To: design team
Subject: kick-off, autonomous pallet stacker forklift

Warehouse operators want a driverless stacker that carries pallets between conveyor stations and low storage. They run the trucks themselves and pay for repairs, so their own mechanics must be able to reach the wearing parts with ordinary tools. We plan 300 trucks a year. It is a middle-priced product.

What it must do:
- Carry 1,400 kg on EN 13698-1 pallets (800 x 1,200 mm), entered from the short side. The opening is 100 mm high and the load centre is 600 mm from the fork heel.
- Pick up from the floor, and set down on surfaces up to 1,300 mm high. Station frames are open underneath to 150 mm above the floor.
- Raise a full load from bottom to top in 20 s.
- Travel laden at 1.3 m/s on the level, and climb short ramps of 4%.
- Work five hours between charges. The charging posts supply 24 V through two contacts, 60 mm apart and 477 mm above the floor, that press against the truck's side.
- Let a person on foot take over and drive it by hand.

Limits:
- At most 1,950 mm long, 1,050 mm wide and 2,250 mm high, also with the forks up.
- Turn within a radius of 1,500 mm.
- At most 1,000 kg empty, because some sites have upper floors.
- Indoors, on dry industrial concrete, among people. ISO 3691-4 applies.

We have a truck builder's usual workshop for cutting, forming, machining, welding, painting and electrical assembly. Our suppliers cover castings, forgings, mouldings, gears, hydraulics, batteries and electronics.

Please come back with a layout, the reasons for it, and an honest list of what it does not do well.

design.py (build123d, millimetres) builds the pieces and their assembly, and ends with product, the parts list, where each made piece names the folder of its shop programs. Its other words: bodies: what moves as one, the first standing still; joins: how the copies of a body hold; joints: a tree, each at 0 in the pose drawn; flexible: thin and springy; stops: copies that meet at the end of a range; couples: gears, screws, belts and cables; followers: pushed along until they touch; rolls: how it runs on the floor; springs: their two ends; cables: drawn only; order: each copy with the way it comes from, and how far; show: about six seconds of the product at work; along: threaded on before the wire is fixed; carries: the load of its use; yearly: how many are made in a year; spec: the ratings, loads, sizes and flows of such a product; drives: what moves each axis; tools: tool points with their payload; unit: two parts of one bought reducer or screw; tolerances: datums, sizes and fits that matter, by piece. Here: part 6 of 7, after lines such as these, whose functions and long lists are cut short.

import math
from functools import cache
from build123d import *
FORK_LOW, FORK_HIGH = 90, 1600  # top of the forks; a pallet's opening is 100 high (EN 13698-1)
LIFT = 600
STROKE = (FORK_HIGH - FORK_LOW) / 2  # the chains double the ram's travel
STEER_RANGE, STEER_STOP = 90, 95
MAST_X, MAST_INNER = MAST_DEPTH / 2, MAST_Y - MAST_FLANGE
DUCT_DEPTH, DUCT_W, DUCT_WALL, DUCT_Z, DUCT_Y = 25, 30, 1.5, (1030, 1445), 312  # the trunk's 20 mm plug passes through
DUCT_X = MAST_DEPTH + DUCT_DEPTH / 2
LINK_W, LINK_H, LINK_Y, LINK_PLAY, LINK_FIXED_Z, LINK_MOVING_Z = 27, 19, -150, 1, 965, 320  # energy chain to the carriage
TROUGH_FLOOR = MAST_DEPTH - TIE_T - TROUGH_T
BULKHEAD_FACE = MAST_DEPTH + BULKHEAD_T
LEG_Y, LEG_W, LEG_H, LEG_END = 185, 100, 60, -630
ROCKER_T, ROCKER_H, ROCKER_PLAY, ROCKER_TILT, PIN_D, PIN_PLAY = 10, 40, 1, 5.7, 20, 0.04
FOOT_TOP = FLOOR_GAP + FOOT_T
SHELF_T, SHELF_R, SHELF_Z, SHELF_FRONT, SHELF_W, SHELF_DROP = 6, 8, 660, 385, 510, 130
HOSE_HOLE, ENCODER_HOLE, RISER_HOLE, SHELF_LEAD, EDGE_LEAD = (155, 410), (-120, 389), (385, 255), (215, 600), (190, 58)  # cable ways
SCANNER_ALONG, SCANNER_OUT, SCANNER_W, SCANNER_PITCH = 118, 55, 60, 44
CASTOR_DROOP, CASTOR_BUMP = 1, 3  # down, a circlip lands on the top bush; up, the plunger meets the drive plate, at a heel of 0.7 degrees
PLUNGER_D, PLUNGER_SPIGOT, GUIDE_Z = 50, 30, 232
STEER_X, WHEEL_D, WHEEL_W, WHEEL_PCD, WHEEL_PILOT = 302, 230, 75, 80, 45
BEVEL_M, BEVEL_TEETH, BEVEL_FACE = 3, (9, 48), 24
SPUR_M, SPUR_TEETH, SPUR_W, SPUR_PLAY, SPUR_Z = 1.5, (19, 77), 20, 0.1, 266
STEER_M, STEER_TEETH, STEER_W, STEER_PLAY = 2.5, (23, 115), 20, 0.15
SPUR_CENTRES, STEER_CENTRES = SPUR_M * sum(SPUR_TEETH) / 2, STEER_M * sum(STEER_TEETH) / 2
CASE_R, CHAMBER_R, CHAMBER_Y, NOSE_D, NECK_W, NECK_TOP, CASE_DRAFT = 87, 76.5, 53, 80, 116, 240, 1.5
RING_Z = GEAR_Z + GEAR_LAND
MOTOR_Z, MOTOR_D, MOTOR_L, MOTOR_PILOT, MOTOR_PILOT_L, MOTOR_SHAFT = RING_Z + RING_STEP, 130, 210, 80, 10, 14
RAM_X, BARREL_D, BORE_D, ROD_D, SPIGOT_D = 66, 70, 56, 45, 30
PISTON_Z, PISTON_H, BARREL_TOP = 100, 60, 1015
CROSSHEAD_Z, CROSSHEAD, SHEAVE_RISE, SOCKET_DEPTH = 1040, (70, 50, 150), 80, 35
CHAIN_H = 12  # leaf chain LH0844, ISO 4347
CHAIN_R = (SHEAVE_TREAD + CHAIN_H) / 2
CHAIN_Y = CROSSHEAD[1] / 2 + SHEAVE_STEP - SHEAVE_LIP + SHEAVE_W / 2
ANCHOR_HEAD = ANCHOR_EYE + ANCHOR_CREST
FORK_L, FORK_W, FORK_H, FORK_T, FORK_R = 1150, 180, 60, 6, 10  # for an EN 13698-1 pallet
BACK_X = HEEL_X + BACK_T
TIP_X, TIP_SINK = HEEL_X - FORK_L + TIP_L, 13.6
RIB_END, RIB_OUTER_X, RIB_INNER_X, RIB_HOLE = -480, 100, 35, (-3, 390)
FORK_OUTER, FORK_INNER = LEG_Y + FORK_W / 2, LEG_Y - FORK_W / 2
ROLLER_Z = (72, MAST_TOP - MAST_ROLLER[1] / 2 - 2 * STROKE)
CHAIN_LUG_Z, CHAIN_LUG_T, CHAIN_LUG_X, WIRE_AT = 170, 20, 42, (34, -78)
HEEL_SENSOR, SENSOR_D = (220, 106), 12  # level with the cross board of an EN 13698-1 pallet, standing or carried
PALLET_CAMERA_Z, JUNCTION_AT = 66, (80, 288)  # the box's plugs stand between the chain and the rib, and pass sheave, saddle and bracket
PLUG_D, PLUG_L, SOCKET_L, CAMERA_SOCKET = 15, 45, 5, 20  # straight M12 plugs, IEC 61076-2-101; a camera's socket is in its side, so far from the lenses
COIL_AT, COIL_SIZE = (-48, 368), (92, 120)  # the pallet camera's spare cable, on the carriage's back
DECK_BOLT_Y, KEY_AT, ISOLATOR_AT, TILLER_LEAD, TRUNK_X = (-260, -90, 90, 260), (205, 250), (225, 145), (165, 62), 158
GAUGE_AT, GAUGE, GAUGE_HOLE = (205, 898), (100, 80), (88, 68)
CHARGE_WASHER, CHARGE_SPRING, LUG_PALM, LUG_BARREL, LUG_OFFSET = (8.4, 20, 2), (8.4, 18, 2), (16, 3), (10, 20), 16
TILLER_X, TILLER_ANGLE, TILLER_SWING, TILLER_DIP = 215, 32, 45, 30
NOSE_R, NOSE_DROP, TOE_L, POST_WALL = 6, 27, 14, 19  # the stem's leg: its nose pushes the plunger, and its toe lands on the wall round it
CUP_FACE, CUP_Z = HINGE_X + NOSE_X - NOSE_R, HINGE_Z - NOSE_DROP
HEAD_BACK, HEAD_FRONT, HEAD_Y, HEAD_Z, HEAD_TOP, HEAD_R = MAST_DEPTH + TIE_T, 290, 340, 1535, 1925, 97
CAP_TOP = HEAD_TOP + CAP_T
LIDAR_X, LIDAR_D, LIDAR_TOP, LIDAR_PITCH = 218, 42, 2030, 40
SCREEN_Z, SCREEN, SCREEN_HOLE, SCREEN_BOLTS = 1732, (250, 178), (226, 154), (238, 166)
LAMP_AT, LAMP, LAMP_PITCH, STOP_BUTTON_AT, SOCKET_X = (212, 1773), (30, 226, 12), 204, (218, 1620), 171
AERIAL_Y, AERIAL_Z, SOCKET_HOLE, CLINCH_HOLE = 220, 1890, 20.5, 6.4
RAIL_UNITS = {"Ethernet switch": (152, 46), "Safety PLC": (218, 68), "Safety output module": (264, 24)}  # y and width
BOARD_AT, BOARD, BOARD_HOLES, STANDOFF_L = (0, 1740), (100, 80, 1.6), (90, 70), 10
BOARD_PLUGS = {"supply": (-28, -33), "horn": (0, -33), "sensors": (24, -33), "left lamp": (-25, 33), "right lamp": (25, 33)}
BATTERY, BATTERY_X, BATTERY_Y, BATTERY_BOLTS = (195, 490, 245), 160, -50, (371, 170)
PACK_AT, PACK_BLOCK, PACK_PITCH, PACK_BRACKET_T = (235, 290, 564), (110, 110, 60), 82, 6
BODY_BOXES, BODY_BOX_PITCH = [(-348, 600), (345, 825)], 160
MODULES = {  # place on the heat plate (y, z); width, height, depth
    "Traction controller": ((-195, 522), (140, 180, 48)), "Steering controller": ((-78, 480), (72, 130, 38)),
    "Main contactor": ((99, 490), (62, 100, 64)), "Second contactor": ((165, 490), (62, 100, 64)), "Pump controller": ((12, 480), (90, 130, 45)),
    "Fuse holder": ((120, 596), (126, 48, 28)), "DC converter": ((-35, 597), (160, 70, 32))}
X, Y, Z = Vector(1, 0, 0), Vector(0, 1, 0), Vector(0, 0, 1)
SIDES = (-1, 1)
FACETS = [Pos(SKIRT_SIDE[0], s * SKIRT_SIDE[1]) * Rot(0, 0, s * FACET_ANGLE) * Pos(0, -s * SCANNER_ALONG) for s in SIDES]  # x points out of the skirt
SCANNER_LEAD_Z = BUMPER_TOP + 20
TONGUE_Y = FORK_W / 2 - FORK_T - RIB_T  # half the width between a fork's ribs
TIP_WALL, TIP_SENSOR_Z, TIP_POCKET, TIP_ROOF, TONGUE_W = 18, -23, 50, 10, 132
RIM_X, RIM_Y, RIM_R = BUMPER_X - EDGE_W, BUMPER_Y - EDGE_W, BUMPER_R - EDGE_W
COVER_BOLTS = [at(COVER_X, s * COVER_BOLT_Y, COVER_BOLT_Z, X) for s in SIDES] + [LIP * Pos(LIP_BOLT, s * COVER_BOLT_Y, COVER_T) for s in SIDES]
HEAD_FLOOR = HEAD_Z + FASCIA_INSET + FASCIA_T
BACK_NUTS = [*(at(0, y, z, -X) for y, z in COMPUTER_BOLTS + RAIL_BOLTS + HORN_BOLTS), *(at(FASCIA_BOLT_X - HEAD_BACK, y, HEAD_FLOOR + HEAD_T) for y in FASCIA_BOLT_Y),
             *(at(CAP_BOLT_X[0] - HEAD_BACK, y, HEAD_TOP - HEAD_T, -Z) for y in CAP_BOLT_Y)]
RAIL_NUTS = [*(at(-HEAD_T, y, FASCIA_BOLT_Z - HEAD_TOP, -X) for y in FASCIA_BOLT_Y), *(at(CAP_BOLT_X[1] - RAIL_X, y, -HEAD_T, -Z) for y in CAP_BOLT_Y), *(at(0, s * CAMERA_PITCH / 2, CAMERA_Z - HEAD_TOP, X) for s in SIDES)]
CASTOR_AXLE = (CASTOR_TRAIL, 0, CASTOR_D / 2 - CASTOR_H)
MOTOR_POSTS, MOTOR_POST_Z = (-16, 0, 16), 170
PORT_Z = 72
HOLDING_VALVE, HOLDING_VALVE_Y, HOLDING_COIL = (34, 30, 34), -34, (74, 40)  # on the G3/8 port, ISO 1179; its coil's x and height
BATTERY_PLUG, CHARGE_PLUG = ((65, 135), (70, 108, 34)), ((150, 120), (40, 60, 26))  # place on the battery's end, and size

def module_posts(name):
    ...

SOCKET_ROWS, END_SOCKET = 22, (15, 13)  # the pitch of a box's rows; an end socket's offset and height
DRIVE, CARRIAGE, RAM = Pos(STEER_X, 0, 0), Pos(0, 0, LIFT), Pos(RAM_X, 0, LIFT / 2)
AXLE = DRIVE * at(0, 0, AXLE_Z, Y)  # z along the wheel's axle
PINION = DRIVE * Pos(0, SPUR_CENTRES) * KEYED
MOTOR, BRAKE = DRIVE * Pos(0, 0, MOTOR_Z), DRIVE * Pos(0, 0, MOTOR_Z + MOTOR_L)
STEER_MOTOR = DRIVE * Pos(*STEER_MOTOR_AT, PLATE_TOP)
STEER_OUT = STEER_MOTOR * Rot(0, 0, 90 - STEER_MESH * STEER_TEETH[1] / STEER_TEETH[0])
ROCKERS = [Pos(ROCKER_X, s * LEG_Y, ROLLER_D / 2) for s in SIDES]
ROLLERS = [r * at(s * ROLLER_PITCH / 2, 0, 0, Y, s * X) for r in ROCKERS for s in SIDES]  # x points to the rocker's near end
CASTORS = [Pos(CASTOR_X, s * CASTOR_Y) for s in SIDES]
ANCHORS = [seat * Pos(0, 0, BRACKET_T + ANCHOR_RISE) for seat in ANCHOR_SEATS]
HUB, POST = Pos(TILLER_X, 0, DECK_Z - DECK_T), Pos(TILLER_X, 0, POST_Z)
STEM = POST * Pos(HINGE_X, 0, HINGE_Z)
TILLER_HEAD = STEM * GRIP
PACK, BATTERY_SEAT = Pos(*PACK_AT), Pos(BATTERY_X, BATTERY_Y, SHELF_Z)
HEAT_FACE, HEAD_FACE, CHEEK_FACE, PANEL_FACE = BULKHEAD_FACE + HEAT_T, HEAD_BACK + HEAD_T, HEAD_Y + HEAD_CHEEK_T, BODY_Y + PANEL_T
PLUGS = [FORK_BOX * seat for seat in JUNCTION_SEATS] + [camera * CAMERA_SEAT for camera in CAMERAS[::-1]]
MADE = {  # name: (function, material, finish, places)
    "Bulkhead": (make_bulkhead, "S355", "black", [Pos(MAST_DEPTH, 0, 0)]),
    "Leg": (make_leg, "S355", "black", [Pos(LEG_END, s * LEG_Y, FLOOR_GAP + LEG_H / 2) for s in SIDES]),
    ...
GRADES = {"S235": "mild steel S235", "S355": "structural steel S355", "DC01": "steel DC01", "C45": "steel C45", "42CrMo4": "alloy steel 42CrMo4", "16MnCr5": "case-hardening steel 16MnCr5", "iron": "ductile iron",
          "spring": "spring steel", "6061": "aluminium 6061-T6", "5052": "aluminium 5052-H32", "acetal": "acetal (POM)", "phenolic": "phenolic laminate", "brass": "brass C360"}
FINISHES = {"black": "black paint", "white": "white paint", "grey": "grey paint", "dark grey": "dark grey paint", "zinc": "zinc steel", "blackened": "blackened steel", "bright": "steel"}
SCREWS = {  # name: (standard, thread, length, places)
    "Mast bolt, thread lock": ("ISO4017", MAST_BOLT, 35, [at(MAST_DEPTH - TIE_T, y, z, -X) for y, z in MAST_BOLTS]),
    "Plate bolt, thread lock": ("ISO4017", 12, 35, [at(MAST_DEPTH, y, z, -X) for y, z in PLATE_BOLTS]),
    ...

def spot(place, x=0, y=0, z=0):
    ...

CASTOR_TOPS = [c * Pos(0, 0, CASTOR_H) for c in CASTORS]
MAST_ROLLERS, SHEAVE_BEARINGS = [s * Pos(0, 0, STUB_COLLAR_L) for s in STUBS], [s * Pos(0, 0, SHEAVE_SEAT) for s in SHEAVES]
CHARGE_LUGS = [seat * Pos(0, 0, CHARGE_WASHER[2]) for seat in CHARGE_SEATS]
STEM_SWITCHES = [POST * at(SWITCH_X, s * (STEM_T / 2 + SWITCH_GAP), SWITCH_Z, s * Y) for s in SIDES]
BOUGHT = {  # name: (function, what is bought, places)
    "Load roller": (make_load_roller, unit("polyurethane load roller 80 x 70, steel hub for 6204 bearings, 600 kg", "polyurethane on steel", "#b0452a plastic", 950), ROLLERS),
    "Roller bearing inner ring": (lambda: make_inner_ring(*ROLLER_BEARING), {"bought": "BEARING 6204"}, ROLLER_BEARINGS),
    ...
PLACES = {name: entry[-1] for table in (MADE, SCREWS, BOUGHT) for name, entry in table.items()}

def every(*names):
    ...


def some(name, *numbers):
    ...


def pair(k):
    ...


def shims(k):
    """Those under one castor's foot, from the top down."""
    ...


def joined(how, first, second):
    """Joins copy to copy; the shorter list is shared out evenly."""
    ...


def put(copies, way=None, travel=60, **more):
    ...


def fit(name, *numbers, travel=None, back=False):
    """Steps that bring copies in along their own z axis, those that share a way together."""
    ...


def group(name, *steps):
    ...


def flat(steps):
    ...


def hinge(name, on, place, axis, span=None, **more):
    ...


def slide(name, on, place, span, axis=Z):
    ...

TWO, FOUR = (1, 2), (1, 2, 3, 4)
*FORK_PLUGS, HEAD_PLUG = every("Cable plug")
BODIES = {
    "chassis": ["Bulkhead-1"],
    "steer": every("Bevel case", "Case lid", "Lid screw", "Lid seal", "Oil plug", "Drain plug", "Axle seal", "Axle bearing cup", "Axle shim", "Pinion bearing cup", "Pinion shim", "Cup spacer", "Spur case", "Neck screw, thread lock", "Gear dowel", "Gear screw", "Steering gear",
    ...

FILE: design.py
JOINTS = [
    hinge("steer", "chassis", DRIVE * Pos(0, 0, RING_Z), Z, [-STEER_RANGE, STEER_RANGE]),  # the controller's range; the pins meet at STEER_STOP
    hinge("traction", "steer", AXLE, Y),
    hinge("bevel shaft", "steer", PINION * Pos(0, 0, NECK_TOP), Z),
    hinge("traction rotor", "steer", MOTOR, Z),
    hinge("steering shaft", "chassis", STEER_MOTOR, Z),
    slide("ram", "chassis", Pos(RAM_X, 0, BARREL_TOP), [-LIFT / 2, STROKE - LIFT / 2]),
    slide("lift", "chassis", CARRIAGE * Pos(MAST_X, 0, ROLLER_Z[0]), [-LIFT, 2 * STROKE - LIFT]),
    hinge("tiller swivel", "chassis", POST, Z, [-TILLER_SWING, TILLER_SWING], holds_by=["Tiller wave washer-1", "Tiller shim-1"]),
    hinge("tiller", "tiller swivel", STEM, Y, [0, TILLER_DIP]),
    slide("tiller plunger", "tiller swivel", POST * Pos(POST_WALL, 0, CUP_Z), [round(POST_WALL - CUP_FACE, 2), 0], X),
    *[hinge(f"sheave {k}", "ram", SHEAVE_BEARINGS[k - 1], Y) for k in TWO],
    *[hinge(f"mast roller {k}", "lift", MAST_ROLLERS[k - 1], Y) for k in FOUR],
    *[hinge(f"rocker {k}", "chassis", ROCKERS[k - 1], Y, [-ROCKER_TILT, ROCKER_TILT]) for k in TWO],  # they swing as the leg rides up a sill
    *[hinge(f"load roller {k}", f"rocker {(k + 1) // 2}", ROLLERS[k - 1], Y) for k in FOUR],
    *[slide(f"castor spring {k}", "chassis", CASTORS[k - 1] * Pos(0, 0, GUIDE_Z), [-CASTOR_DROOP, CASTOR_BUMP]) for k in TWO],
    *[hinge(f"castor swivel {k}", f"castor spring {k}", CASTOR_TOPS[k - 1], Z) for k in TWO],
    *[hinge(f"castor wheel {k}", f"castor swivel {k}", CASTOR_TOPS[k - 1] * Pos(*CASTOR_AXLE), Y) for k in TWO],
]

# Middle tie and mast lugs are MAG butt-welded to the uprights from both sides; the filled bevels are ground flush, as rollers run on one face and the bulkhead seats on the other.
# Other welds are MAG fillets; the hood's seam is TIG. The faces of the spur case are sealed with anaerobic sealant. The safety edge has a self-adhesive back.
JOINS = [join for how, first, second in [
    *[("weld", name, "Bulkhead") for name in ("Leg", "Leg gusset", "Foot plate", "Cylinder bracket", "Skirt")],
    ("weld", "Leg cheek", "Leg"), ("weld", "Leg bridge", "Leg cheek"), ("weld", "Leg gusset", "Leg"), ("weld", "Foot plate", "Leg"), ("weld", "Drive plate", "Skirt"),
    ("weld", "Head tie", ["Mast upright-1"]), ("weld", "Head tie", ["Mast upright-2"]), *[("weld", name, "Mast upright") for name in ("Middle tie", "Mast lug", "Cable duct")], ("weld", "Cable trough", "Middle tie"),
    *[("weld", name, "Carriage plate") for name in ("Fork", "Outer rib", "Inner rib", "Chain lug")],
    ("weld", "Outer rib", "Fork"), ("weld", "Inner rib", "Fork"), ("weld", "Fork bar", "Fork"), ("weld", "Fork bar", ["Outer rib-1", "Inner rib-1", "Inner rib-2", "Outer rib-2"]),
    ("weld", "Chain lug", "Inner rib"), ("weld", "Roller stub", "Outer rib"),
    ("weld", "Castor plunger", "Castor foot"), ("weld", "Bumper rim", "Bumper plate"), ("weld", "Bumper tab", "Bumper plate"),
    ("weld", "Head cheek", "Head back"), ("weld", "Head cheek", "Head rail"), ("weld", "Sensor hood", "Head cap"),
    ("clamp", "Tank clip", "Pack tank"), ("press", "Pack tank", "Pack manifold"), ("glue", "Safety edge", "Bumper rim"), ("glue", "Cover washer", "Cover sleeve"), ("clamp", "Cylinder saddle", "Cylinder barrel"), *[("clamp", name, "Mounting rail") for name in RAIL_UNITS], ("snap", "Battery gauge", "Charging panel"),
    ("glue", "Battery gauge glass", "Battery gauge"), ("glue", "Touch screen glass", "Touch screen"),
    ("snap", "Motor circlip", "Traction rotor"), ("snap", "Steering circlip", "Steering output"), ("snap", "Mast roller circlip", "Roller stub"), ("snap", "Sheave bore circlip", "Sheave"),
    ("snap", "Sheave pin circlip", "Sheave pin"), ("snap", "Tiller circlip", "Tiller post"), ("snap", "Chain pin clip", "Chain pin"), ("snap", "Plunger circlip", "Castor plunger"),
    ("press", "Rocker bush", "Rocker plate"),
    ("press", "Roller bearing outer ring", "Load roller"), ("press", "Plunger bush", "Castor sleeve"), ("press", "Plunger top bush", "Castor sleeve"),
    ("press", "Axle seal", "Bevel case"), ("press", "Axle bearing cup", ["Bevel case-1", "Case lid-1"]), ("press", "Pinion bearing cup", ["Bevel case-1", "Spur case-1"]), ("press", "Axle bearing cone", "Drive axle"),
    ("press", "Pinion bearing cone", "Bevel pinion"), ("press", "Gear dowel", "Spur case"), ("press", "Steering stop pin", ["Steering gear-1", "Drive plate-1", "Drive plate-1"]),
    ("press", "Chain keeper", "Crosshead"), ("press", "Anchor spring pin", "Chain anchor"),
    ("press", "Sheave pin", "Crosshead"), ("press", "Sheave bearing inner ring", "Sheave pin"), ("press", "Sheave bearing outer ring", "Sheave"), ("press", "Mast roller inner ring", "Roller stub"), ("press", "Thrust pad", "Roller stub"),
    ("press", "Tiller bush", "Tiller hub"), ("press", "Tiller stop pin", "Tiller post"), ("press", "Tiller hinge pin", "Tiller post"), ("press", "Tiller hinge bush", "Tiller stem"), ("press", "Duct grommet", "Cable duct"),
    ("press", "Head nut", ["Head back-1"] * len(BACK_NUTS) + ["Head rail-1"] * len(RAIL_NUTS)),
] for join in joined(how, first, second)]

# Frame, mast and carriage are powder-coated after welding. Mast rollers are picked by size, and thrust pads faced to length, to suit the welded mast.
# Chains and hose are hung once the crosshead is on, and cables are laid before the covers go on; they have no step here
ORDER = flat([
    group("drive box", put("Drive plate-1"), put("Skirt-1", -Z)),
    group("frame", put("Bulkhead-1"), put("Cylinder bracket-1", -X), put(every("Leg"), -X), put("Foot plate-1", -X, 200), put(every("Leg gusset"), Z), put(some("Leg cheek", 1, 3), -Y, 20), put(some("Leg cheek", 2, 4), Y, 20),
          put(every("Leg bridge"), Z), put("@drive box", X), fit("Plate bolt, thread lock")),
    put("@frame"), put(some("Steering stop pin", 2, 3), -Z), fit("Bulkhead grommet", travel=22), fit("Wide grommet", travel=22), fit("Riser grommet", 1, 2, travel=32),
    *[step for k in TWO for step in (
        *[group(f"roller {j}", put(f"Load roller-{j}"), put([f"Roller bearing inner ring-{2 * j - 1}", f"Roller bearing outer ring-{2 * j - 1}"], -Y, 40), put(f"Roller spacer-{j}", Y),
                put([f"Roller bearing inner ring-{2 * j}", f"Roller bearing outer ring-{2 * j}"], Y, 40)) for j in pair(k)],
        *[group(f"rocker plate {j}", put(f"Rocker plate-{j}"), fit("Rocker bush", j)) for j in pair(k)],
        group(f"rocker {k}", put(f"@rocker plate {2 * k - 1}"), put(some("Roller axle", *pair(k)), Y, 110),
              *[step for j in pair(k) for step in (put(f"Roller shim-{2 * j - 1}", Y, 100), put(f"@roller {j}", Y, 100), put(f"Roller shim-{2 * j}", Y, 25))],
              put(f"@rocker plate {2 * k}", Y, 30), fit("Roller set screw, thread lock", *range(4 * k - 3, 4 * k + 1))),
        put(f"@rocker {k}", -Z, 90), put(f"Rocker pin-{k}", Y * SIDES[k - 1], 140),
        group(f"plunger {k}", put(f"Castor foot-{k}"), put(f"Castor plunger-{k}", Z)),
        group(f"castor {k}", put(f"Castor sleeve-{k}"), put(f"Plunger bush-{k}", -Z), put(f"Plunger top bush-{k}", Z), put(f"@plunger {k}", -Z, 180), put(f"Plunger circlip-{k}", Z, 30), fit("Guide screw, thread lock", k),
              *[put(shim, -Z, 20) for shim in shims(k)], put([f"Castor plate-{k}", f"Castor fork-{k}", f"Castor wheel-{k}"], -Z), *[put(some("Castor bolt, thread lock", 4 * k - 3 + j, 4 * k - 1 + j), path=[[0, 0, -21], [0, 50 * SIDES[j], 0]]) for j in (0, 1)], put(f"Castor spring-{k}", Z, 100)),
        put(f"@castor {k}", -Z, 360))],
    fit("Rocker set screw, thread lock"), fit("Sleeve screw"),
    group("lid", put("Case lid-1"), put("Axle shim-2", -Y), put("Axle bearing cup-2", -Y), put("Lid seal-1", -Y, 20)),
    group("bevel shaft", put("Bevel pinion-1"), put("Pinion bearing cone-1", Z, 110)),
    group("spur case", put("Spur case-1"), put("Pinion bearing cup-2", Z), fit("Oil plug"), fit("Gear dowel")),
    group("steering gear", put("Steering gear-1"), put("Steering stop pin-1", Z)),
    group("traction motor", put(["Traction stator-1", "Traction rotor-1"]), put("Motor seal-1", -Z), put("Motor key-1", Y, 10), put("Motor pinion-1", -Z, 30), put("Motor circlip-1", -Z, 10)),
    group("drive unit", put("Bevel case-1"), put("Axle shim-1", Y, 110), put("Axle bearing cup-1", Y, 110), put("Axle seal-1", -Y), put("Drive axle-1", -Y, 140), put("Axle bearing cone-1", Y, 120), put("Axle spacer-1", Y, 110),
          put("Crown key-1", path=[[8, 0, 0], [0, 80, 0]]), put("Crown wheel-1", Y, 85), put("Axle bearing cone-2", Y), put("Axle washer-1", Y), fit("Axle bolt, thread lock"), put("@lid", Y), fit("Lid screw"), fit("Drain plug"),
          put("@bevel shaft", Z, 100), put("Pinion bearing cup-1", Z, 110), put("Pinion shim-1", Z, 100), put("Pinion spacer-1", Z, 100), put("Cup spacer-1", Z, 100), put("@spur case", Z, 70), fit("Neck screw, thread lock"),
          put("Pinion bearing cone-2", Z), put("Pinion key-1", path=[[0, 8, 0], [0, 0, 50]]), put("Spur wheel-1", Z), put("Pinion washer-1", Z), fit("Pinion screw, thread lock"), put("@steering gear", Z), fit("Gear screw"),
          put(["Slewing inner ring-1", "Slewing outer ring-1"], Z), fit("Inner ring screw"), fit("Breather", travel=50), put(["Drive wheel-1", "Drive tyre-1"], -Y, 80), fit("Wheel bolt")),
    put("@drive unit", -Z, 400), fit("Outer ring screw"), fit("Steering home switch", travel=60), fit("Home switch nut"),
    put("@traction motor", Z, 130), fit("Motor screw, thread lock"), put("Hub key-1", Y, 10), put(["Brake body-1", "Brake disc-1"], Z, 80), fit("Brake screw"), fit("Traction encoder"), fit("Encoder screw"),
    group("steering motor", put(["Steering motor-1", "Steering output-1"]), put("Hub key-2", Plane(STEER_OUT).x_dir, 10), put("Steering pinion-1", -Z, 35), put("Steering circlip-1", -Z, 10)),
    put("@steering motor", Z, 100), fit("Steering motor screw"),
    group("power electronics", put("Heat plate-1"), put(every(*MODULES), X), fit("Module screw")), put("@power electronics", Z, 600), fit("Heat plate screw"),
    fit("Body junction box"), fit("Junction screw", 3, 4, 5, 6),
    group("mast", put("Mast upright-1"), put("Mast lug-1", Y), put("Middle tie-1", Y), put("Mast upright-2", Y), put("Mast lug-2", -Y), put(every("Head tie"), X), put(every("Cable duct"), X), put("Cable trough-1", -X)),
    put("@mast", -X, 300), fit("Mast bolt, thread lock"), fit("Duct grommet", travel=15), fit("Chain end", 1), fit("Chain end screw", 1, 2),
    put("Height encoder-1", Z), fit("Height encoder screw", travel=100),
    *[group(f"anchor {k}", put(f"Chain anchor-{k}"), fit("Anchor lock nut", k, travel=80, back=True), fit("Chain pin", k), put(f"Chain pin clip-{k}", -X, 10)) for k in FOUR],
    put("@anchor 1", Z, 90), put("@anchor 2", Z, 90), put(some("Anchor nut", 1, 2), path=[[0, 0, -50], [-150, 0, 0]]), put("Anchor spring pin-1", -Y, 30), put("Anchor spring pin-2", Y, 30),
    put(["Cylinder barrel-1", "Cylinder rod-1"], path=[[0, 0, 25], [-200, 0, 0]]), put("Cylinder saddle-1", -X), fit("Saddle screw, thread lock"),
    group("carriage weldment", put("Carriage plate-1"), put("Inner rib-1", X), put("Chain lug-1", X), put("Inner rib-2", X), put(every("Outer rib"), X), fit("Roller stub"), put(every("Fork bar"), -X), put(every("Fork"), -X, 950)),
    group("carriage", put("@carriage weldment"), *[put([f"Mast roller inner ring-{k}", f"Mast roller-{k}"], Y * SIDES[(k - 1) // 2], 50) for k in FOUR], fit("Mast roller circlip", travel=10), fit("Thrust pad"),
          *[step for k in TWO for step in (group(f"fork tip {k}", put(f"Fork tip-{k}"), put(f"Fork sensor-{k}", X, 110), fit("Fork sensor nut", k, travel=95)), put(f"@fork tip {k}", -X))], fit("Tip screw"), fit("Fork sensor", 3, 4, travel=30), fit("Fork sensor nut", 3, 4),
          fit("Riser grommet", 3, 4, travel=32), fit("Chain end", 2), fit("Chain end screw", 3, 4), fit("Depth camera", 2), fit("Pallet camera screw"), fit("Fork junction box"), fit("Junction screw", 1, 2), fit("Cable plug", *range(1, len(PLUGS)), travel=15),
          put("@anchor 3", Z, 90), put("@anchor 4", Z, 90), fit("Anchor nut", 3, 4, travel=50), put("Anchor spring pin-3", -Y, 30), put("Anchor spring pin-4", Y, 30)),
    put("@carriage", Z, 1300), put("Top stop-1", Z), put("Top stop-2", Z), fit("Stop bolt, thread lock"),
    *[group(f"sheave {k}", put(f"Sheave-{k}"), put([f"Sheave bearing inner ring-{k}", f"Sheave bearing outer ring-{k}"], Y * SIDES[k - 1], 40), fit("Sheave bore circlip", k, travel=10)) for k in TWO],
    group("crosshead", put("Crosshead-1"), put("Sheave pin-1", Y, 100), put("Chain keeper-1", Y, 100), put("@sheave 1", -Y), put("@sheave 2", Y), fit("Sheave pin circlip", travel=10)),
    put("@crosshead", Z), fit("Crosshead set screw, thread lock"),
    group("tank", put("Pack tank-1"), put("Tank clip-1", Z, 20)),
    group("power pack", put("Pack manifold-1"), put("@tank", -Z, 30), put("Pack motor-1", Z), fit("Pump motor screw", travel=200), put("Pack bracket-1", -X), fit("Pack bolt, thread lock")), put("@power pack", X, 250), fit("Pack bracket screw, thread lock"),
    group("shelf", put("Battery shelf-1"), fit("Shelf grommet", travel=15)), put("@shelf", X, 280), fit("Shelf bolt, thread lock"), put("Battery-1", X, 260), fit("Battery bolt, thread lock"),
    fit("Skirt grommet", travel=20), *[put(f"Scanner guard-{k}", X) for k in TWO], fit("Guard screw", travel=110),
    group("bumper weldment", put("Bumper plate-1"), put("Bumper rim-1", -Z), put(every("Bumper tab"), Z)),
    group("bumper", put("@bumper weldment"), put("Safety edge-1", X, 280), *[put([f"Floor scanner-{k}", f"Floor scanner window-{k}"], Z) for k in TWO], fit("Scanner screw")),
    put("@bumper", X, 200), fit("Bumper bolt"), put("Service hatch-1", X), fit("Hatch screw"),
    group("tiller head", put("Tiller stem-1"), fit("Tiller hinge bush", travel=15), put(every("Tiller head", "Tiller head underside", "Tiller belly button", "Tiller throttle", "Tiller button"), Plane(TILLER_HEAD).x_dir, 70), fit("Tiller head screw")),
    group("tiller", put("Tiller post-1"), put("Tiller stop pin-1", -Z), put("Tiller spring-1", X, 80), put("Tiller plunger-1", X), put("@tiller head", path=[[40, 0, 0], [0, 0, 80]]), put("Tiller hinge pin-1", Y, 80), fit("Tiller switch"), fit("Tiller switch nut")),
    group("deck", put("Top deck-1"), group("tiller hub", put("Tiller hub-1"), fit("Tiller bush")), put("@tiller hub", -Z), fit("Hub screw, thread lock"), put("@tiller", Z),
          *[put(copy, -Z, 20) for copy in ("Tiller shim-1", "Tiller wave washer-1", "Tiller shim-2", "Tiller circlip-1", "Tiller magnet-1")], fit("Tiller angle sensor"),
          fit("Angle sensor screw"), put(["Key switch-1", "Key switch key-1"], Z), put("Key switch contacts-1", -Z), fit("Deck grommet", travel=15)),
    put("@deck", X, 250), fit("Deck screw"), put("Isolator key-1", Z, 90),
    group("head back", put("Head back-1"), fit("Head nut", *range(1, len(BACK_NUTS) + 1))), group("head rail", put("Head rail-1"), fit("Head nut", *range(len(BACK_NUTS) + 1, len(PLACES["Head nut"]) + 1))),
    group("head frame", put("@head back"), put("Head cheek-1", -Y), put("@head rail", X), put("Head cheek-2", Y)),
    group("head", put("@head frame"), fit("Head socket"), fit("Head socket nut", travel=15), fit("Aerial"), put(every("Aerial nut"), path=[[65, 0, 0], [0, 0, 80]]), fit("Computer"), fit("Horn"), fit("Computer screw"),
          group("rail", put("Mounting rail-1"), put("Safety PLC-1", Y, 130), put("Safety output module-1", Y, 70), put("Ethernet switch-1", -Y, 80)), put("@rail", X, 150), fit("Rail screw"),
          fit("Board standoff"), fit("IO board"), fit("Board screw"), fit("Depth camera", 1, travel=20), fit("Head camera screw"), put(HEAD_PLUG, -Z, 15), fit("Status lamp"), fit("Lamp screw"),
          *[put([f"Emergency stop body-{k}", f"Emergency stop head-{k}"], Y * SIDES[k - 1], 30) for k in TWO], fit("Emergency stop nut", back=True, travel=20), fit("Emergency stop contacts", back=True, travel=20)),
    put("@head", X, 100), fit("Head bolt, thread lock"),
    group("screen", put("Head cover-1"), put(["Touch screen-1", "Touch screen glass-1"], X), fit("Screen screw")), put("@screen", X, 130), fit("Head cover screw"),
    group("cap weldment", put("Head cap-1"), put("Sensor hood-1", Z)), group("cap", put("@cap weldment"), put("Navigation scanner-1", path=[[0, 0, 3], [-100, 0, 0]]), fit("Navigation scanner screw")),
    put("@cap", Z, 90), fit("Cap screw"),
    *[group(f"cover sleeve {k}", put(f"Cover sleeve-{k}"), fit("Cover washer", k, travel=10, back=True)) for k in FOUR],
    put("Body cover-1", X, 220), *[put(f"@cover sleeve {k}", Plane(COVER_BOLTS[k - 1]).z_dir, 15) for k in FOUR], fit("Cover screw"),
    group("charging panel", put("Charging panel-1"), put(["Battery gauge-1", "Battery gauge glass-1"], -Y),
          put("Contact block-1", -Y), fit("Contact block screw"), fit("Contact block nut"), fit("Charging contact"), *[fit(name) for name in ("Contact washer", "Contact lug", "Contact spring washer", "Contact nut")]),
    put("@charging panel", -Y), put("Side panel-1", Y), fit("Panel screw"),
])


def cable(diameter, finish, *corners_, bend=None, on="chassis"):
    """A cable through corners (x, y, z), (x, y, z, body) or (x, y, z, body, radius); each corner is rounded."""
    points, through = [Vector(*c[:3]) for c in corners_], []
    ways = [(b - a).normalized() for a, b in zip(points, points[1:])]
    for k, (p, corner) in enumerate(zip(points, corners_)):
        a, b = ways[max(k - 1, 0)], ways[min(k, len(ways) - 1)]
        run = (corner[4] if len(corner) > 4 else bend or 3.3 * diameter) * math.tan(math.radians(a.get_angle(b)) / 2)
        for q, way in ((p - a * run, a), (p + b * run, b)):
            if not through or (q - Vector(*through[-1][1])).length > 1:
                through.append([corner[3] if len(corner) > 3 else on, [round(v, 1) for v in q], [round(v, 3) for v in way]])
    return {"d": diameter, "finish": finish, "through": through}


def post(name, k):
    """Where a cable's lug lies on a module's terminal post."""
    (y, z), (_, _, depth) = MODULES[name]
    u, v = module_posts(name)[k]
    return HEAT_FACE + depth + 9, y + u, z + v


def socket(name, offset=0):
    (y, z), (_, height, depth) = MODULES[name]
    return HEAT_FACE + depth + 8, y + offset, z + 28 - height / 2


def plug(end, out=24):
    """A plug that points along x, with the corner in front of it."""
    return end, (end[0] + out, *end[1:])


def box_plug(side, row, k, out=24):
    """A socket of a body junction box: row -1 is the inner one, and k counts upward."""
    y, z = BODY_BOXES[side]
    return plug((BULKHEAD_FACE + 27, y + SIDES[side] * row * SOCKET_ROWS / 2, z + 20 * (k - 3)), out)[::-1]


def fork_plug(k, aside):
    """From behind the chains, at the height of the ribs' grommets, round to a plug of the fork junction box; k counts upward."""
    x, y, z = spot(CARRIAGE.inverse() * PLUGS[k], z=PLUG_L)
    top, turn = RIB_HOLE[1] + 2 * k - 6, x + 17
    return on_forks((turn, y + aside, top), *[(turn, y + aside, z + 24)] * (aside != 0), (turn, y, z), (x, y, z))


def board_plug(name):
    u, v = BOARD_PLUGS[name]
    return plug((HEAD_FACE + STANDOFF_L + BOARD[2] + 7, BOARD_AT[0] + u, BOARD_AT[1] + v), 30)[::-1]


def trunk(side):
    """From the head's socket down the duct to the end of a body junction box."""
    s, (y, z) = SIDES[side], BODY_BOXES[side]
    end, top = y - s * END_SOCKET[0], z + BODY_BOX_PITCH / 2 + 3
    return [*((x, s * DUCT_Y, h) for x, h in ((SOCKET_X, HEAD_FLOOR - 30), (SOCKET_X, 1499), (DUCT_X, 1459), (DUCT_X, 1018), (TRUNK_X, 988), (TRUNK_X, top + 50))), (TRUNK_X, end, top + 12), (TRUNK_X, end, top)]


def bight(offset=0):
    """The energy chain's turn, which rises half as far as the forks."""
    return [(x, LINK_Y + offset, BIGHT_Z + LIFT / 2, "ram", (LINK_X[0] - LINK_X[1]) / 2) for x in LINK_X]


def to_the_carriage(s):
    """From the deck's grommet through the energy chain and the left inner rib."""
    y, z = LINK_Y + 2.7 * s, RIB_HOLE[1] - 4 * s
    return [(TRUNK_X, y, 935), (TRUNK_X, y, 1040), (LINK_X[0], y, 1040), *bight(2.7 * s), *on_forks((LINK_X[1], y, 345), (RIB_HOLE[0] - 4, y, z), (RIB_HOLE[0] - 4, -FORK_INNER + 5, z))]


def coil(turns):
    """Spare cable, tied in a hank on the carriage's back."""
    (y, z), (width, height) = COIL_AT, COIL_SIZE
    ring_ = [(y + a * width / 2, z + b * height / 2) for a, b in ((1, 1), (1, -1), (-1, -1), (-1, 1))] * turns
    return [(BACK_X + 19 - 1.3 * k, u, v + LIFT, "lift", 40) for k, (u, v) in enumerate(ring_ + ring_[:1])]


def on_forks(*corners_):
    return [(x, y, z + LIFT, "lift") for x, y, z in corners_]


RED, BLACK, GREY, ORANGE, GREEN = (f"{colour} rubber" for colour in ("red", "black", "grey", "orange", "green"))
TRACTION, STEERING, CONTACTOR, SECOND, PUMP, FUSE, CONVERTER = MODULES
SHEAVE_TOP = CROSSHEAD_Z + SHEAVE_RISE + LIFT / 2 + CHAIN_R
MOTOR_POST = (STEER_X + MOTOR_D / 2 + 6, MOTOR_Z + MOTOR_POST_Z)
BATTERY_END = BATTERY_Y - BATTERY[1] / 2
PLUG_Y, PLUG_Z = BATTERY_END - BATTERY_PLUG[1][2] / 2, SHELF_Z + BATTERY_PLUG[0][1] - BATTERY_PLUG[1][1] / 2  # the underside of the main plug
PORT = (BATTERY_X + CHARGE_PLUG[0][0], BATTERY_END - CHARGE_PLUG[1][2] / 2, SHELF_Z + CHARGE_PLUG[0][1] - CHARGE_PLUG[1][1] / 2)  # and of the charge port's
LINK_X, BIGHT_Z = (TROUGH_FLOOR - LINK_PLAY - LINK_H / 2, BACK_X + LINK_PLAY + LINK_H / 2), 150
TIP_LEAD = (LEG_Y + TONGUE_Y - 2.5, FORK_LOW - FORK_T - 2.5)  # in the corner between a fork's web and its outer rib
HOME = spot(PLACES["Steering home switch"][0], z=60)
HOSE_END = spot(PACK, PACK_BLOCK[0] / 2 + HOLDING_VALVE[0], HOLDING_VALVE_Y, PACK_BLOCK[2] / 2)
HOLDING_PLUG = spot(PACK, HOLDING_COIL[0], HOLDING_VALVE_Y, (PACK_BLOCK[2] + HOLDING_VALVE[2]) / 2 + HOLDING_COIL[1])

# Supply rails
#   24 V battery, 300 A fuse inside it, 350 A plug, 70 mm2: through both 350 A contactors in series to the fuse bar. From there 250 A and 50 mm2 to the traction controller
#     (250 A peak), 200 A and 35 mm2 to the pump controller (200 A), 40 A and 6 mm2 to the servo drive (40 A). Rated work on all three takes 220 A; the peaks add up to 490 A
#     for a few seconds, which these parts bear for minutes. Each controller charges its capacitors from the auxiliary supply before the contactors close.
#   24 V auxiliary output, fused 20 A in the battery, 2.5 mm2, to the DC converter; from that 24 V isolated, 12.5 A, to both junction boxes: by the left trunk to the computer and the IO board,
#     by the right one to the safety PLC, its output module and the switch. The screen, the navigation scanner and both cameras are fed over their Ethernet cables.
#     Of its 300 W, computer, screen, scanners, cameras, lamps and horn take 72, the brake 30, both contactors 30, both valves 40, and PLC, switch, controllers and sensors 35: 207 in all.
#   The charging pads go to the battery's own charge port (100 A fuse, 25 mm2), which the BMS closes only when it finds its charger's voltage on them.
#   3.3 V, 1 A from the IO board's converter for its logic and the tiller's angle sensor. The isolator's key on the deck cuts everything off, without a tool.
# Drives: traction motor (3 x 16 mm2) on the traction controller; steering motor, its encoder and the home switch on the servo drive;
#   pump motor (2 x 25 mm2), lowering valve and pressure transmitter on the pump controller. The traction encoder goes by the left box to both its controller and the safety PLC.
# CAN: computer, safety PLC, IO board, the three controllers, battery, gauge, height encoder and tiller head. Steering angle and fork height reach the PLC as CANopen Safety messages.
# Stop circuit: 18 of the safety PLC's 20 inputs take both stop buttons (2, in series), the floor scanners (4), the safety edge (2), the key switch (2), the belly button's contact (2),
#   the tiller switches (2), the fork tips' sensors (2) and the mirror contacts (2): it doesn't start with a contactor welded.
#   Its own four outputs feed each contactor's coil and switch both poles of the brake's coil. Of the output module's eight, two switch both poles of the holding valve's coil,
#   four pick the floor scanners' field set (two opposed pairs, by each scanner's own cable), one tests the fork tips' sensors, and one is spare.
#   A stop button or the edge cuts all three drives, lets the brake fall in and shuts the holding valve, whatever the pump controller does. A scanner's trip first ramps the motor down, watched by the PLC.
#   The PLC reads speed and direction from the encoder's two channels, and stops the truck if it passes its limit: 1.45 m/s drive end first, where the scanners see; 0.8 with over 15 degrees of steering;
#     0.3 with the forks over 300, at which the brake can't tip the truck; 0.3 forks first and sideways (ISO 3691-4), with horn and lamps on, where it stops in 65 mm and the tips' sensors see 300 ahead.
#     The four field sets are for those: fast, left curve, right curve and creeping.
#   In manual mode it drives only while both tiller switches see the stem's tail, over 53 mm at the grips: let go or pressed right down, the tiller applies the brake, and either switch alone does so.
#   The lowering valve shuts when the ram's pressure falls under 4 bar or the height stops changing, so the chains don't run slack.
#   The key's second contact wakes the BMS. The cross harness links the two boxes, and so both trunks.
# IO board: fork heel sensors and the tips' second outputs, tiller angle, lamps and horn. Ethernet: screen, navigation scanner, both cameras. There is no fan.
# Each harness is drawn as one round cable to the unit that takes most of its cores; the branches there, most lugs and plugs, and the ties every 200 mm are left out
CABLES = [
    # lift: two leaf chains LH0844 of 44 kN, the height encoder's wire and the DN10 hose. The chains are drawn round and without their end leaves, which sit on the anchors' pins
    *[cable(CHAIN_H, "blackened steel", spot(ANCHORS[k], z=ANCHOR_HEAD), (RAM_X + CHAIN_R, s * CHAIN_Y, SHEAVE_TOP, "ram"), (RAM_X - CHAIN_R, s * CHAIN_Y, SHEAVE_TOP, "ram"),
            (*spot(ANCHORS[k + 2], z=ANCHOR_HEAD), "lift"), bend=CHAIN_R) for k, s in enumerate(SIDES)],
    cable(1, "steel", (*WIRE_AT, FOOT_TOP + 76), *on_forks((*WIRE_AT, CHAIN_LUG_Z))),
    cable(17, BLACK, HOSE_END, (390, *HOSE_END[1:]), (390, *HOSE_HOLE), (RAM_X, *HOSE_HOLE), (RAM_X, 121, 250), (RAM_X, 121, PORT_Z), (RAM_X, 55, PORT_Z), bend=65),
    # battery, charging contacts and the power bus
    cable(16, RED, (216, PLUG_Y, PLUG_Z), (216, PLUG_Y, 722), (216, -360, 668), (216, -360, 600), (216, -285, 600), (196, -235, 636), (196, -40, 636), (226, 15, 636), (226, 80, 636), post(CONTACTOR, 0), bend=48),
    cable(16, BLACK, (238, PLUG_Y, PLUG_Z), (238, PLUG_Y, 722), (238, -360, 668), (238, -360, 600), (238, -285, 600), post(TRACTION, 0), bend=48),
    *[cable(10, finish, spot(lug, LUG_OFFSET, 0, LUG_BARREL[1]), spot(lug, LUG_OFFSET, 0, LUG_BARREL[1] + 38), (x, -318, z), (PORT[0] + 8 * s, -335, 650), (PORT[0] + 8 * s, PORT[1], 725), (PORT[0] + 8 * s, *PORT[1:]), bend=30)
      for s, finish, lug, (x, z) in zip(SIDES, (RED, BLACK), CHARGE_LUGS, ((275, 505), (312, 530)))],
    cable(16, RED, post(CONTACTOR, 1), post(SECOND, 0)),
    cable(16, RED, post(SECOND, 1), (229, 184, 560), post(FUSE, 3), bend=48),
    cable(13, RED, post(FUSE, 2), (206, 110, 616), (206, -85, 616), (213, -118, 603), post(TRACTION, 4)),
    cable(11, RED, post(FUSE, 0), (207, 52, 565), post(PUMP, 2)),
    cable(6, RED, post(FUSE, 1), (190, 90, 555), (190, -40, 555), post(STEERING, 1)),
    cable(11, BLACK, post(TRACTION, 0), (216, -248, 550), (216, -70, 550), (222, -40, 535), post(PUMP, 0)),
    cable(6, BLACK, post(TRACTION, 0), (207, -253, 530), (207, -125, 530), post(STEERING, 0)),
    *[cable(4, finish, (x, PLUG_Y, PLUG_Z), (x, PLUG_Y, 720), (x, -325, 690), (x, -325, 600), (x, -285, 600), (178, -255, z), (178, post(CONVERTER, k)[1] - 30, z), (194, post(CONVERTER, k)[1] - 8, 620), post(CONVERTER, k))
      for k, finish, x, z in ((0, BLACK, 194, 628), (1, RED, 200, 636))],
    # traction motor, brake and encoder: the loops cross the steering axis
    *[cable(8, ORANGE, post(TRACTION, 3 - k), (226, post(TRACTION, 3 - k)[1] + 6, 602), (243, post(TRACTION, 3 - k)[1] + 36, 624 + 9 * k), (267, y - 50, 624 + 9 * k), (STEER_X, y, 624 + 9 * k),
            (405, y, 624 + 9 * k, "steer"), (405, y, MOTOR_POST[1], "steer"), (MOTOR_POST[0], y, MOTOR_POST[1], "steer")) for k, y in enumerate(MOTOR_POSTS)],
    cable(5, GREY, *box_plug(0, -1, 1, 26)[::-1], (222, -318, 512), (247, -270, 512), (247, -110, 512), (250, -70, 612), (STEER_X, -6, 612), (340, 36, 612, "steer"), (377, 36, 600, "steer"), (377, 0, 591, "steer"), (341, 0, 591, "steer")),
    cable(4, BLACK, *box_plug(0, -1, 0, 22)[::-1], (222, -318, 502), (253, -270, 502), (253, -110, 502), (256, -70, 607), (STEER_X, -14, 607), (350, -34, 607, "steer"), (350, -34, 578, "steer")),
    # steering
    *[cable(d, finish, *plug(socket(STEERING, offset), 28), (234, -125, z), (234, -STEER_CENTRES, z), (STEER_X - 40, -STEER_CENTRES, z)) for d, finish, offset, z in ((7, ORANGE, -14, 559), (5, GREY, -5, 592))],
    cable(4, GREY, *plug(socket(STEERING, 14), 32), (229, 40, 425), (270, 120, 425), (380, 120, 425), (*HOME[:2], 425), HOME),
    # pump motor and valves
    *[cable(10, finish, post(PUMP, 2 - k), (225, 50 - 20 * k, 545 + 8 * k), (244, 80, 556 + 12 * k), (244, 150, 556 + 12 * k), (335 - 14 * k, 218, 556 + 12 * k), (335 - 14 * k, 218, 890 - 14 * k), (210 + 50 * k, 265, 890 - 14 * k), (210 + 50 * k, 265, 833))
      for k, finish in enumerate((RED, BLACK))],
    cable(5, GREY, *plug(socket(PUMP, 12)), (238, 110, 440), (350, 195, 470), (362, 250, 520), (358, 315, 560), (358, 315, 594), (330, 315, 594)),
    cable(5, BLACK, *box_plug(1, 1, 0, 118)[::-1], (312, 310, 735), (*HOLDING_PLUG[:2], 690), HOLDING_PLUG),
    # CAN bus, converter and contactors, to the left junction box
    cable(5, GREY, *plug(socket(STEERING, 5), 44), (241, -70, 408), (224, -40, 408), (226, 0, 408), *plug(socket(PUMP, -12), 20)[::-1]),
    cable(5, GREY, *plug(socket(TRACTION, 12)), (231, -160, 405), (221, -95, 405), *plug(socket(STEERING))[::-1]),
    cable(6, GREY, *plug(socket(TRACTION, -12)), (231, -290, 490), (196, -345, 500), *box_plug(0, 1, 0)),
    *[cable(5, BLACK, *plug(socket(name), 18), (240, MODULES[name][0][0] - 30, 430), (x, 40, 398), (x, -300, 398), (x - 22, -345, 430), (x - 26, -362, 510), *box_plug(0, 1, k, x - 184)) for name, k, x in ((CONTACTOR, 1, 210), (SECOND, 2, 216))],
    cable(6, BLACK, *plug(socket(CONVERTER), 34), (228, -100, 570), (226, -200, 520), (210, -305, 520), *box_plug(0, -1, 2, 18)),
    cable(5, GREY, (79, -122, 87), (79, -140, 87), (110, -140, 87), (114, ENCODER_HOLE[0], 130), (110, *ENCODER_HOLE), (236, *ENCODER_HOLE), (236, -100, 425), *plug(socket(STEERING, -10), 39)[::-1]),
    cable(4, GREY, (218, PLUG_Y - 17, 825), (218, -343, 825), (218, -337, 860), (218, -337, GAUGE_AT[1]), (218, -352, GAUGE_AT[1]), bend=12),
    cable(4, GREY, (200, PLUG_Y - 17, 805), (200, -348, 805), (190, -359, 760), *box_plug(0, 1, 6, 18)),
    # trunks to the head, in the ducts on the uprights, and the head's own leads from their sockets
    *[cable(11, BLACK, *trunk(side), bend=33) for side in (0, 1)],
    cable(11, BLACK, (177, -218, 1656), (177, -218, 1600), (SOCKET_X, -DUCT_Y, 1600), (SOCKET_X, -DUCT_Y, HEAD_FLOOR + 14)),
    cable(11, BLACK, (185, 235, 1671), (185, 235, 1600), (SOCKET_X, DUCT_Y, 1600), (SOCKET_X, DUCT_Y, HEAD_FLOOR + 14)),
    # cross harness between the two junction boxes
    cable(8, GREY, (TRUNK_X, -363, 683), (TRUNK_X, -363, 730), (172, -335, 810), (172, -335, 920), (172, -280, 920), (152, -240, 920), (152, 225, 920), (160, 255, 875), (200, 280, 858), *box_plug(1, -1, 4, 28)),
    # floor scanners and safety edge; the edge's lead goes in through the rim and the skirt, under the bumper plate
    cable(7, BLACK, *box_plug(0, 1, 3, 42)[::-1], (240, -366, 545), (310, -358, 505), (RISER_HOLE[0], -RISER_HOLE[1], 430), (RISER_HOLE[0], -RISER_HOLE[1], 330), spot(FACETS[0], -45, 0, 250), spot(FACETS[0], -45, 0, SCANNER_LEAD_Z),
          spot(FACETS[0], SCANNER_OUT - 38, 0, SCANNER_LEAD_Z)),
    cable(7, BLACK, *box_plug(1, 1, 1, 130)[::-1], (345, 335, 700), (370, 320, 600), (380, 300, 450), (382, 258, 410), (382, 258, 330), spot(FACETS[1], -45, 0, 250), spot(FACETS[1], -45, 0, SCANNER_LEAD_Z),
          spot(FACETS[1], SCANNER_OUT - 38, 0, SCANNER_LEAD_Z)),
    cable(4, BLACK, *box_plug(1, 1, 2, 132)[::-1], (354, 330, 700), (378, 315, 600), (388, 294, 450), (389, 251, 410), (389, 251, 130), (420, *EDGE_LEAD), (RIM_X, *EDGE_LEAD)),
    # key switch and tiller
    cable(5, GREY, (*KEY_AT, 927), (*KEY_AT, 905), (205, 320, 900), *box_plug(1, 1, 5, 33)),
    cable(4, GREY, (TILLER_X - 18, 0, 914), (175, 0, 914), (175, 200, 914), (180, 290, 880), *box_plug(1, -1, 5, 16)),
    cable(6, BLACK, (*spot(TILLER_HEAD, 10, -31, 0), "tiller"), (*spot(TILLER_HEAD, 10, -54, 0), "tiller"), (225, -58, 1085, "tiller swivel"), (TILLER_LEAD[0] - 2.5, -TILLER_LEAD[1], 1085), (TILLER_LEAD[0] - 2.5, -TILLER_LEAD[1], 940),
          (158, -20, 940), (158, 250, 940), (196, 300, 915), *box_plug(1, -1, 6), bend=18),

    *[cable(3, BLACK, (*spot(switch, z=32), "tiller swivel"), (*spot(switch, z=60), "tiller swivel"), (196, s * 86, 1072), (TILLER_LEAD[0] + 3, s * TILLER_LEAD[1], 1068), (TILLER_LEAD[0] + 3, s * TILLER_LEAD[1], 930 + 4 * k),
            (167, s * TILLER_LEAD[1] + 40, 930 + 4 * k), (167, 250, 930 + 4 * k), (206, 310, 912), *box_plug(1, 1, 6 - 2 * k, 16 + 24 * k)) for k, (s, switch) in enumerate(zip(SIDES, STEM_SWITCHES))],
    # the energy chain, 27 x 19 with a radius of 58, is drawn round, simplified. Two chain cables lie in it, tied to the comb at each end: one for the fork sensors, and Ethernet for the pallet camera
    cable(LINK_H, "black plastic", (LINK_X[0], LINK_Y, LINK_FIXED_Z), *bight(), *on_forks((LINK_X[1], LINK_Y, LINK_MOVING_Z))),
    cable(5, BLACK, *box_plug(0, -1, 5, 24)[::-1], (190, -337, 690), (185, -318, 730), (184, -315, 935), *to_the_carriage(1), *on_forks((-2, -60, 380), (-2, 40, 380), (-2, JUNCTION_AT[0], 392)), *fork_plug(4, 0)),
    cable(5, GREEN, *box_plug(0, -1, 6, 17)[::-1], (186, -337, 700), (179, -322, 740), (178, -312, 945), *to_the_carriage(-1), *on_forks((-9, -60, COIL_AT[1] + COIL_SIZE[1] / 2)), *coil(3),
          *on_forks((BACK_X + 4, 0, 300), (BACK_X + CAMERA_SOCKET, 0, 240)), (*spot(PLUGS[-2], z=PLUG_L), "lift")),
    *[cable(4, GREY, *on_forks((TIP_X - 9, s * LEG_Y, FORK_LOW + TIP_SENSOR_Z), (TIP_X + 60, s * LEG_Y, FORK_LOW + TIP_SENSOR_Z), (TIP_X + 220, s * TIP_LEAD[0], TIP_LEAD[1]), (-12, s * TIP_LEAD[0], TIP_LEAD[1]), (-4, s * TIP_LEAD[0], 386),
                               *[(1, -96, 386), (5, -60, 386)] * (s < 0), (3, JUNCTION_AT[0] + aside, 386)), *fork_plug(k, aside), bend=12) for s, k, aside in ((-1, 2, -9), (1, 0, 10))],
    *[cable(4, GREY, *on_forks((6, s * HEEL_SENSOR[0], HEEL_SENSOR[1]), (21, s * HEEL_SENSOR[0], HEEL_SENSOR[1]), (21, s * HEEL_SENSOR[0], 200), (1, s * HEEL_SENSOR[0], 394), *[(1, -96, 394), (5, -60, 394)] * (s < 0),
                               (3, JUNCTION_AT[0] + aside, 394)), *fork_plug(k, aside), bend=12) for s, k, aside in ((-1, 3, -5), (1, 1, 5))],
    # inside the head: stop buttons, lamps, horn, board, screen, camera, scanner and aerials
    cable(5, "yellow rubber", (218, -298, 1620), (218, -260, 1620), (218, -200, 1590), (218, 205, 1590), (200, 205, 1640), (200, 205, 1672)),
    cable(5, "yellow rubber", (218, 298, 1620), (218, 220, 1620), (200, 220, 1645), (200, 220, 1672)),
    *[cable(4, GREY, (LAMP_AT[0], s * CHEEK_FACE, LAMP_AT[1]), (LAMP_AT[0], s * 310, LAMP_AT[1]), (210, s * 270, 1815), (210, s * 50, 1815), *board_plug(name)) for s, name in zip(SIDES, ("left lamp", "right lamp"))],
    cable(4, GREY, (192, 0, 1640), (210, 0, 1640), *board_plug("horn")),
    cable(5, GREY, (177, -122, 1656), (177, -122, 1630), (202, -65, 1630), *board_plug("supply")),
    cable(6, GREY, *board_plug("sensors")[::-1], (202, 80, 1630), (185, 192, 1630), (185, 192, 1672)),
    cable(4, BLACK, (166, 204, 1672), (166, 204, 1650), (166, 160, 1650), (166, 160, 1672)),
    cable(5, GREEN, (177, -170, 1656), (177, -170, 1605), (200, -100, 1600), (200, 140, 1600), (200, 140, 1672)),
    cable(5, GREEN, (254, 90, SCREEN_Z), (236, 90, SCREEN_Z), (225, 110, 1790), (200, 136, 1800), (200, 136, 1768)),
    cable(5, GREEN, spot(PLUGS[-1], z=PLUG_L), spot(PLUGS[-1], z=PLUG_L + 16), (228, 20, 1824), (200, 150, 1830), (200, 150, 1768), bend=15),
    cable(6, GREEN, (LIDAR_X, 0, CAP_TOP + 10), (LIDAR_X, 0, 1900), (200, 40, 1865), (185, 164, 1845), (185, 164, 1768)),
    *[cable(3, BLACK, (HEAD_BACK + 14, s * AERIAL_Y, AERIAL_Z), (178, s * AERIAL_Y, AERIAL_Z), (178, s * AERIAL_Y, 1870), (175, y, 1860), (175, y, 1780)) for s, y in zip(SIDES, (-200, -140))],
]
PAYLOAD, LOAD_CENTRE = 1400, 600
TRACTION_RATIO = SPUR_TEETH[1] / SPUR_TEETH[0] * BEVEL_TEETH[1] / BEVEL_TEETH[0]
STEER_RATIO = STEER_TEETH[1] / STEER_TEETH[0]
RAM_AREA = math.pi / 4 * BORE_D**2

product = {
    "name": "Autonomous pallet stacker forklift",
    "yearly": 300,
    "pieces": {
        **{name: {"folder": name.lower().replace(" ", "_"), "material": GRADES.get(grade, grade), "finish": FINISHES.get(finish, finish)} for name, (_, grade, finish, _) in MADE.items()},
        **{name: {"bought": f"{standard} M{size}x{length}"} for name, (standard, size, length, _) in SCREWS.items()},
        **{name: {**entry, **({"flexible": True} if "grommet" in name else {})} for name, (_, entry, _) in BOUGHT.items()},
    },
    "bodies": BODIES,
    "joins": JOINS,
    "joints": JOINTS,
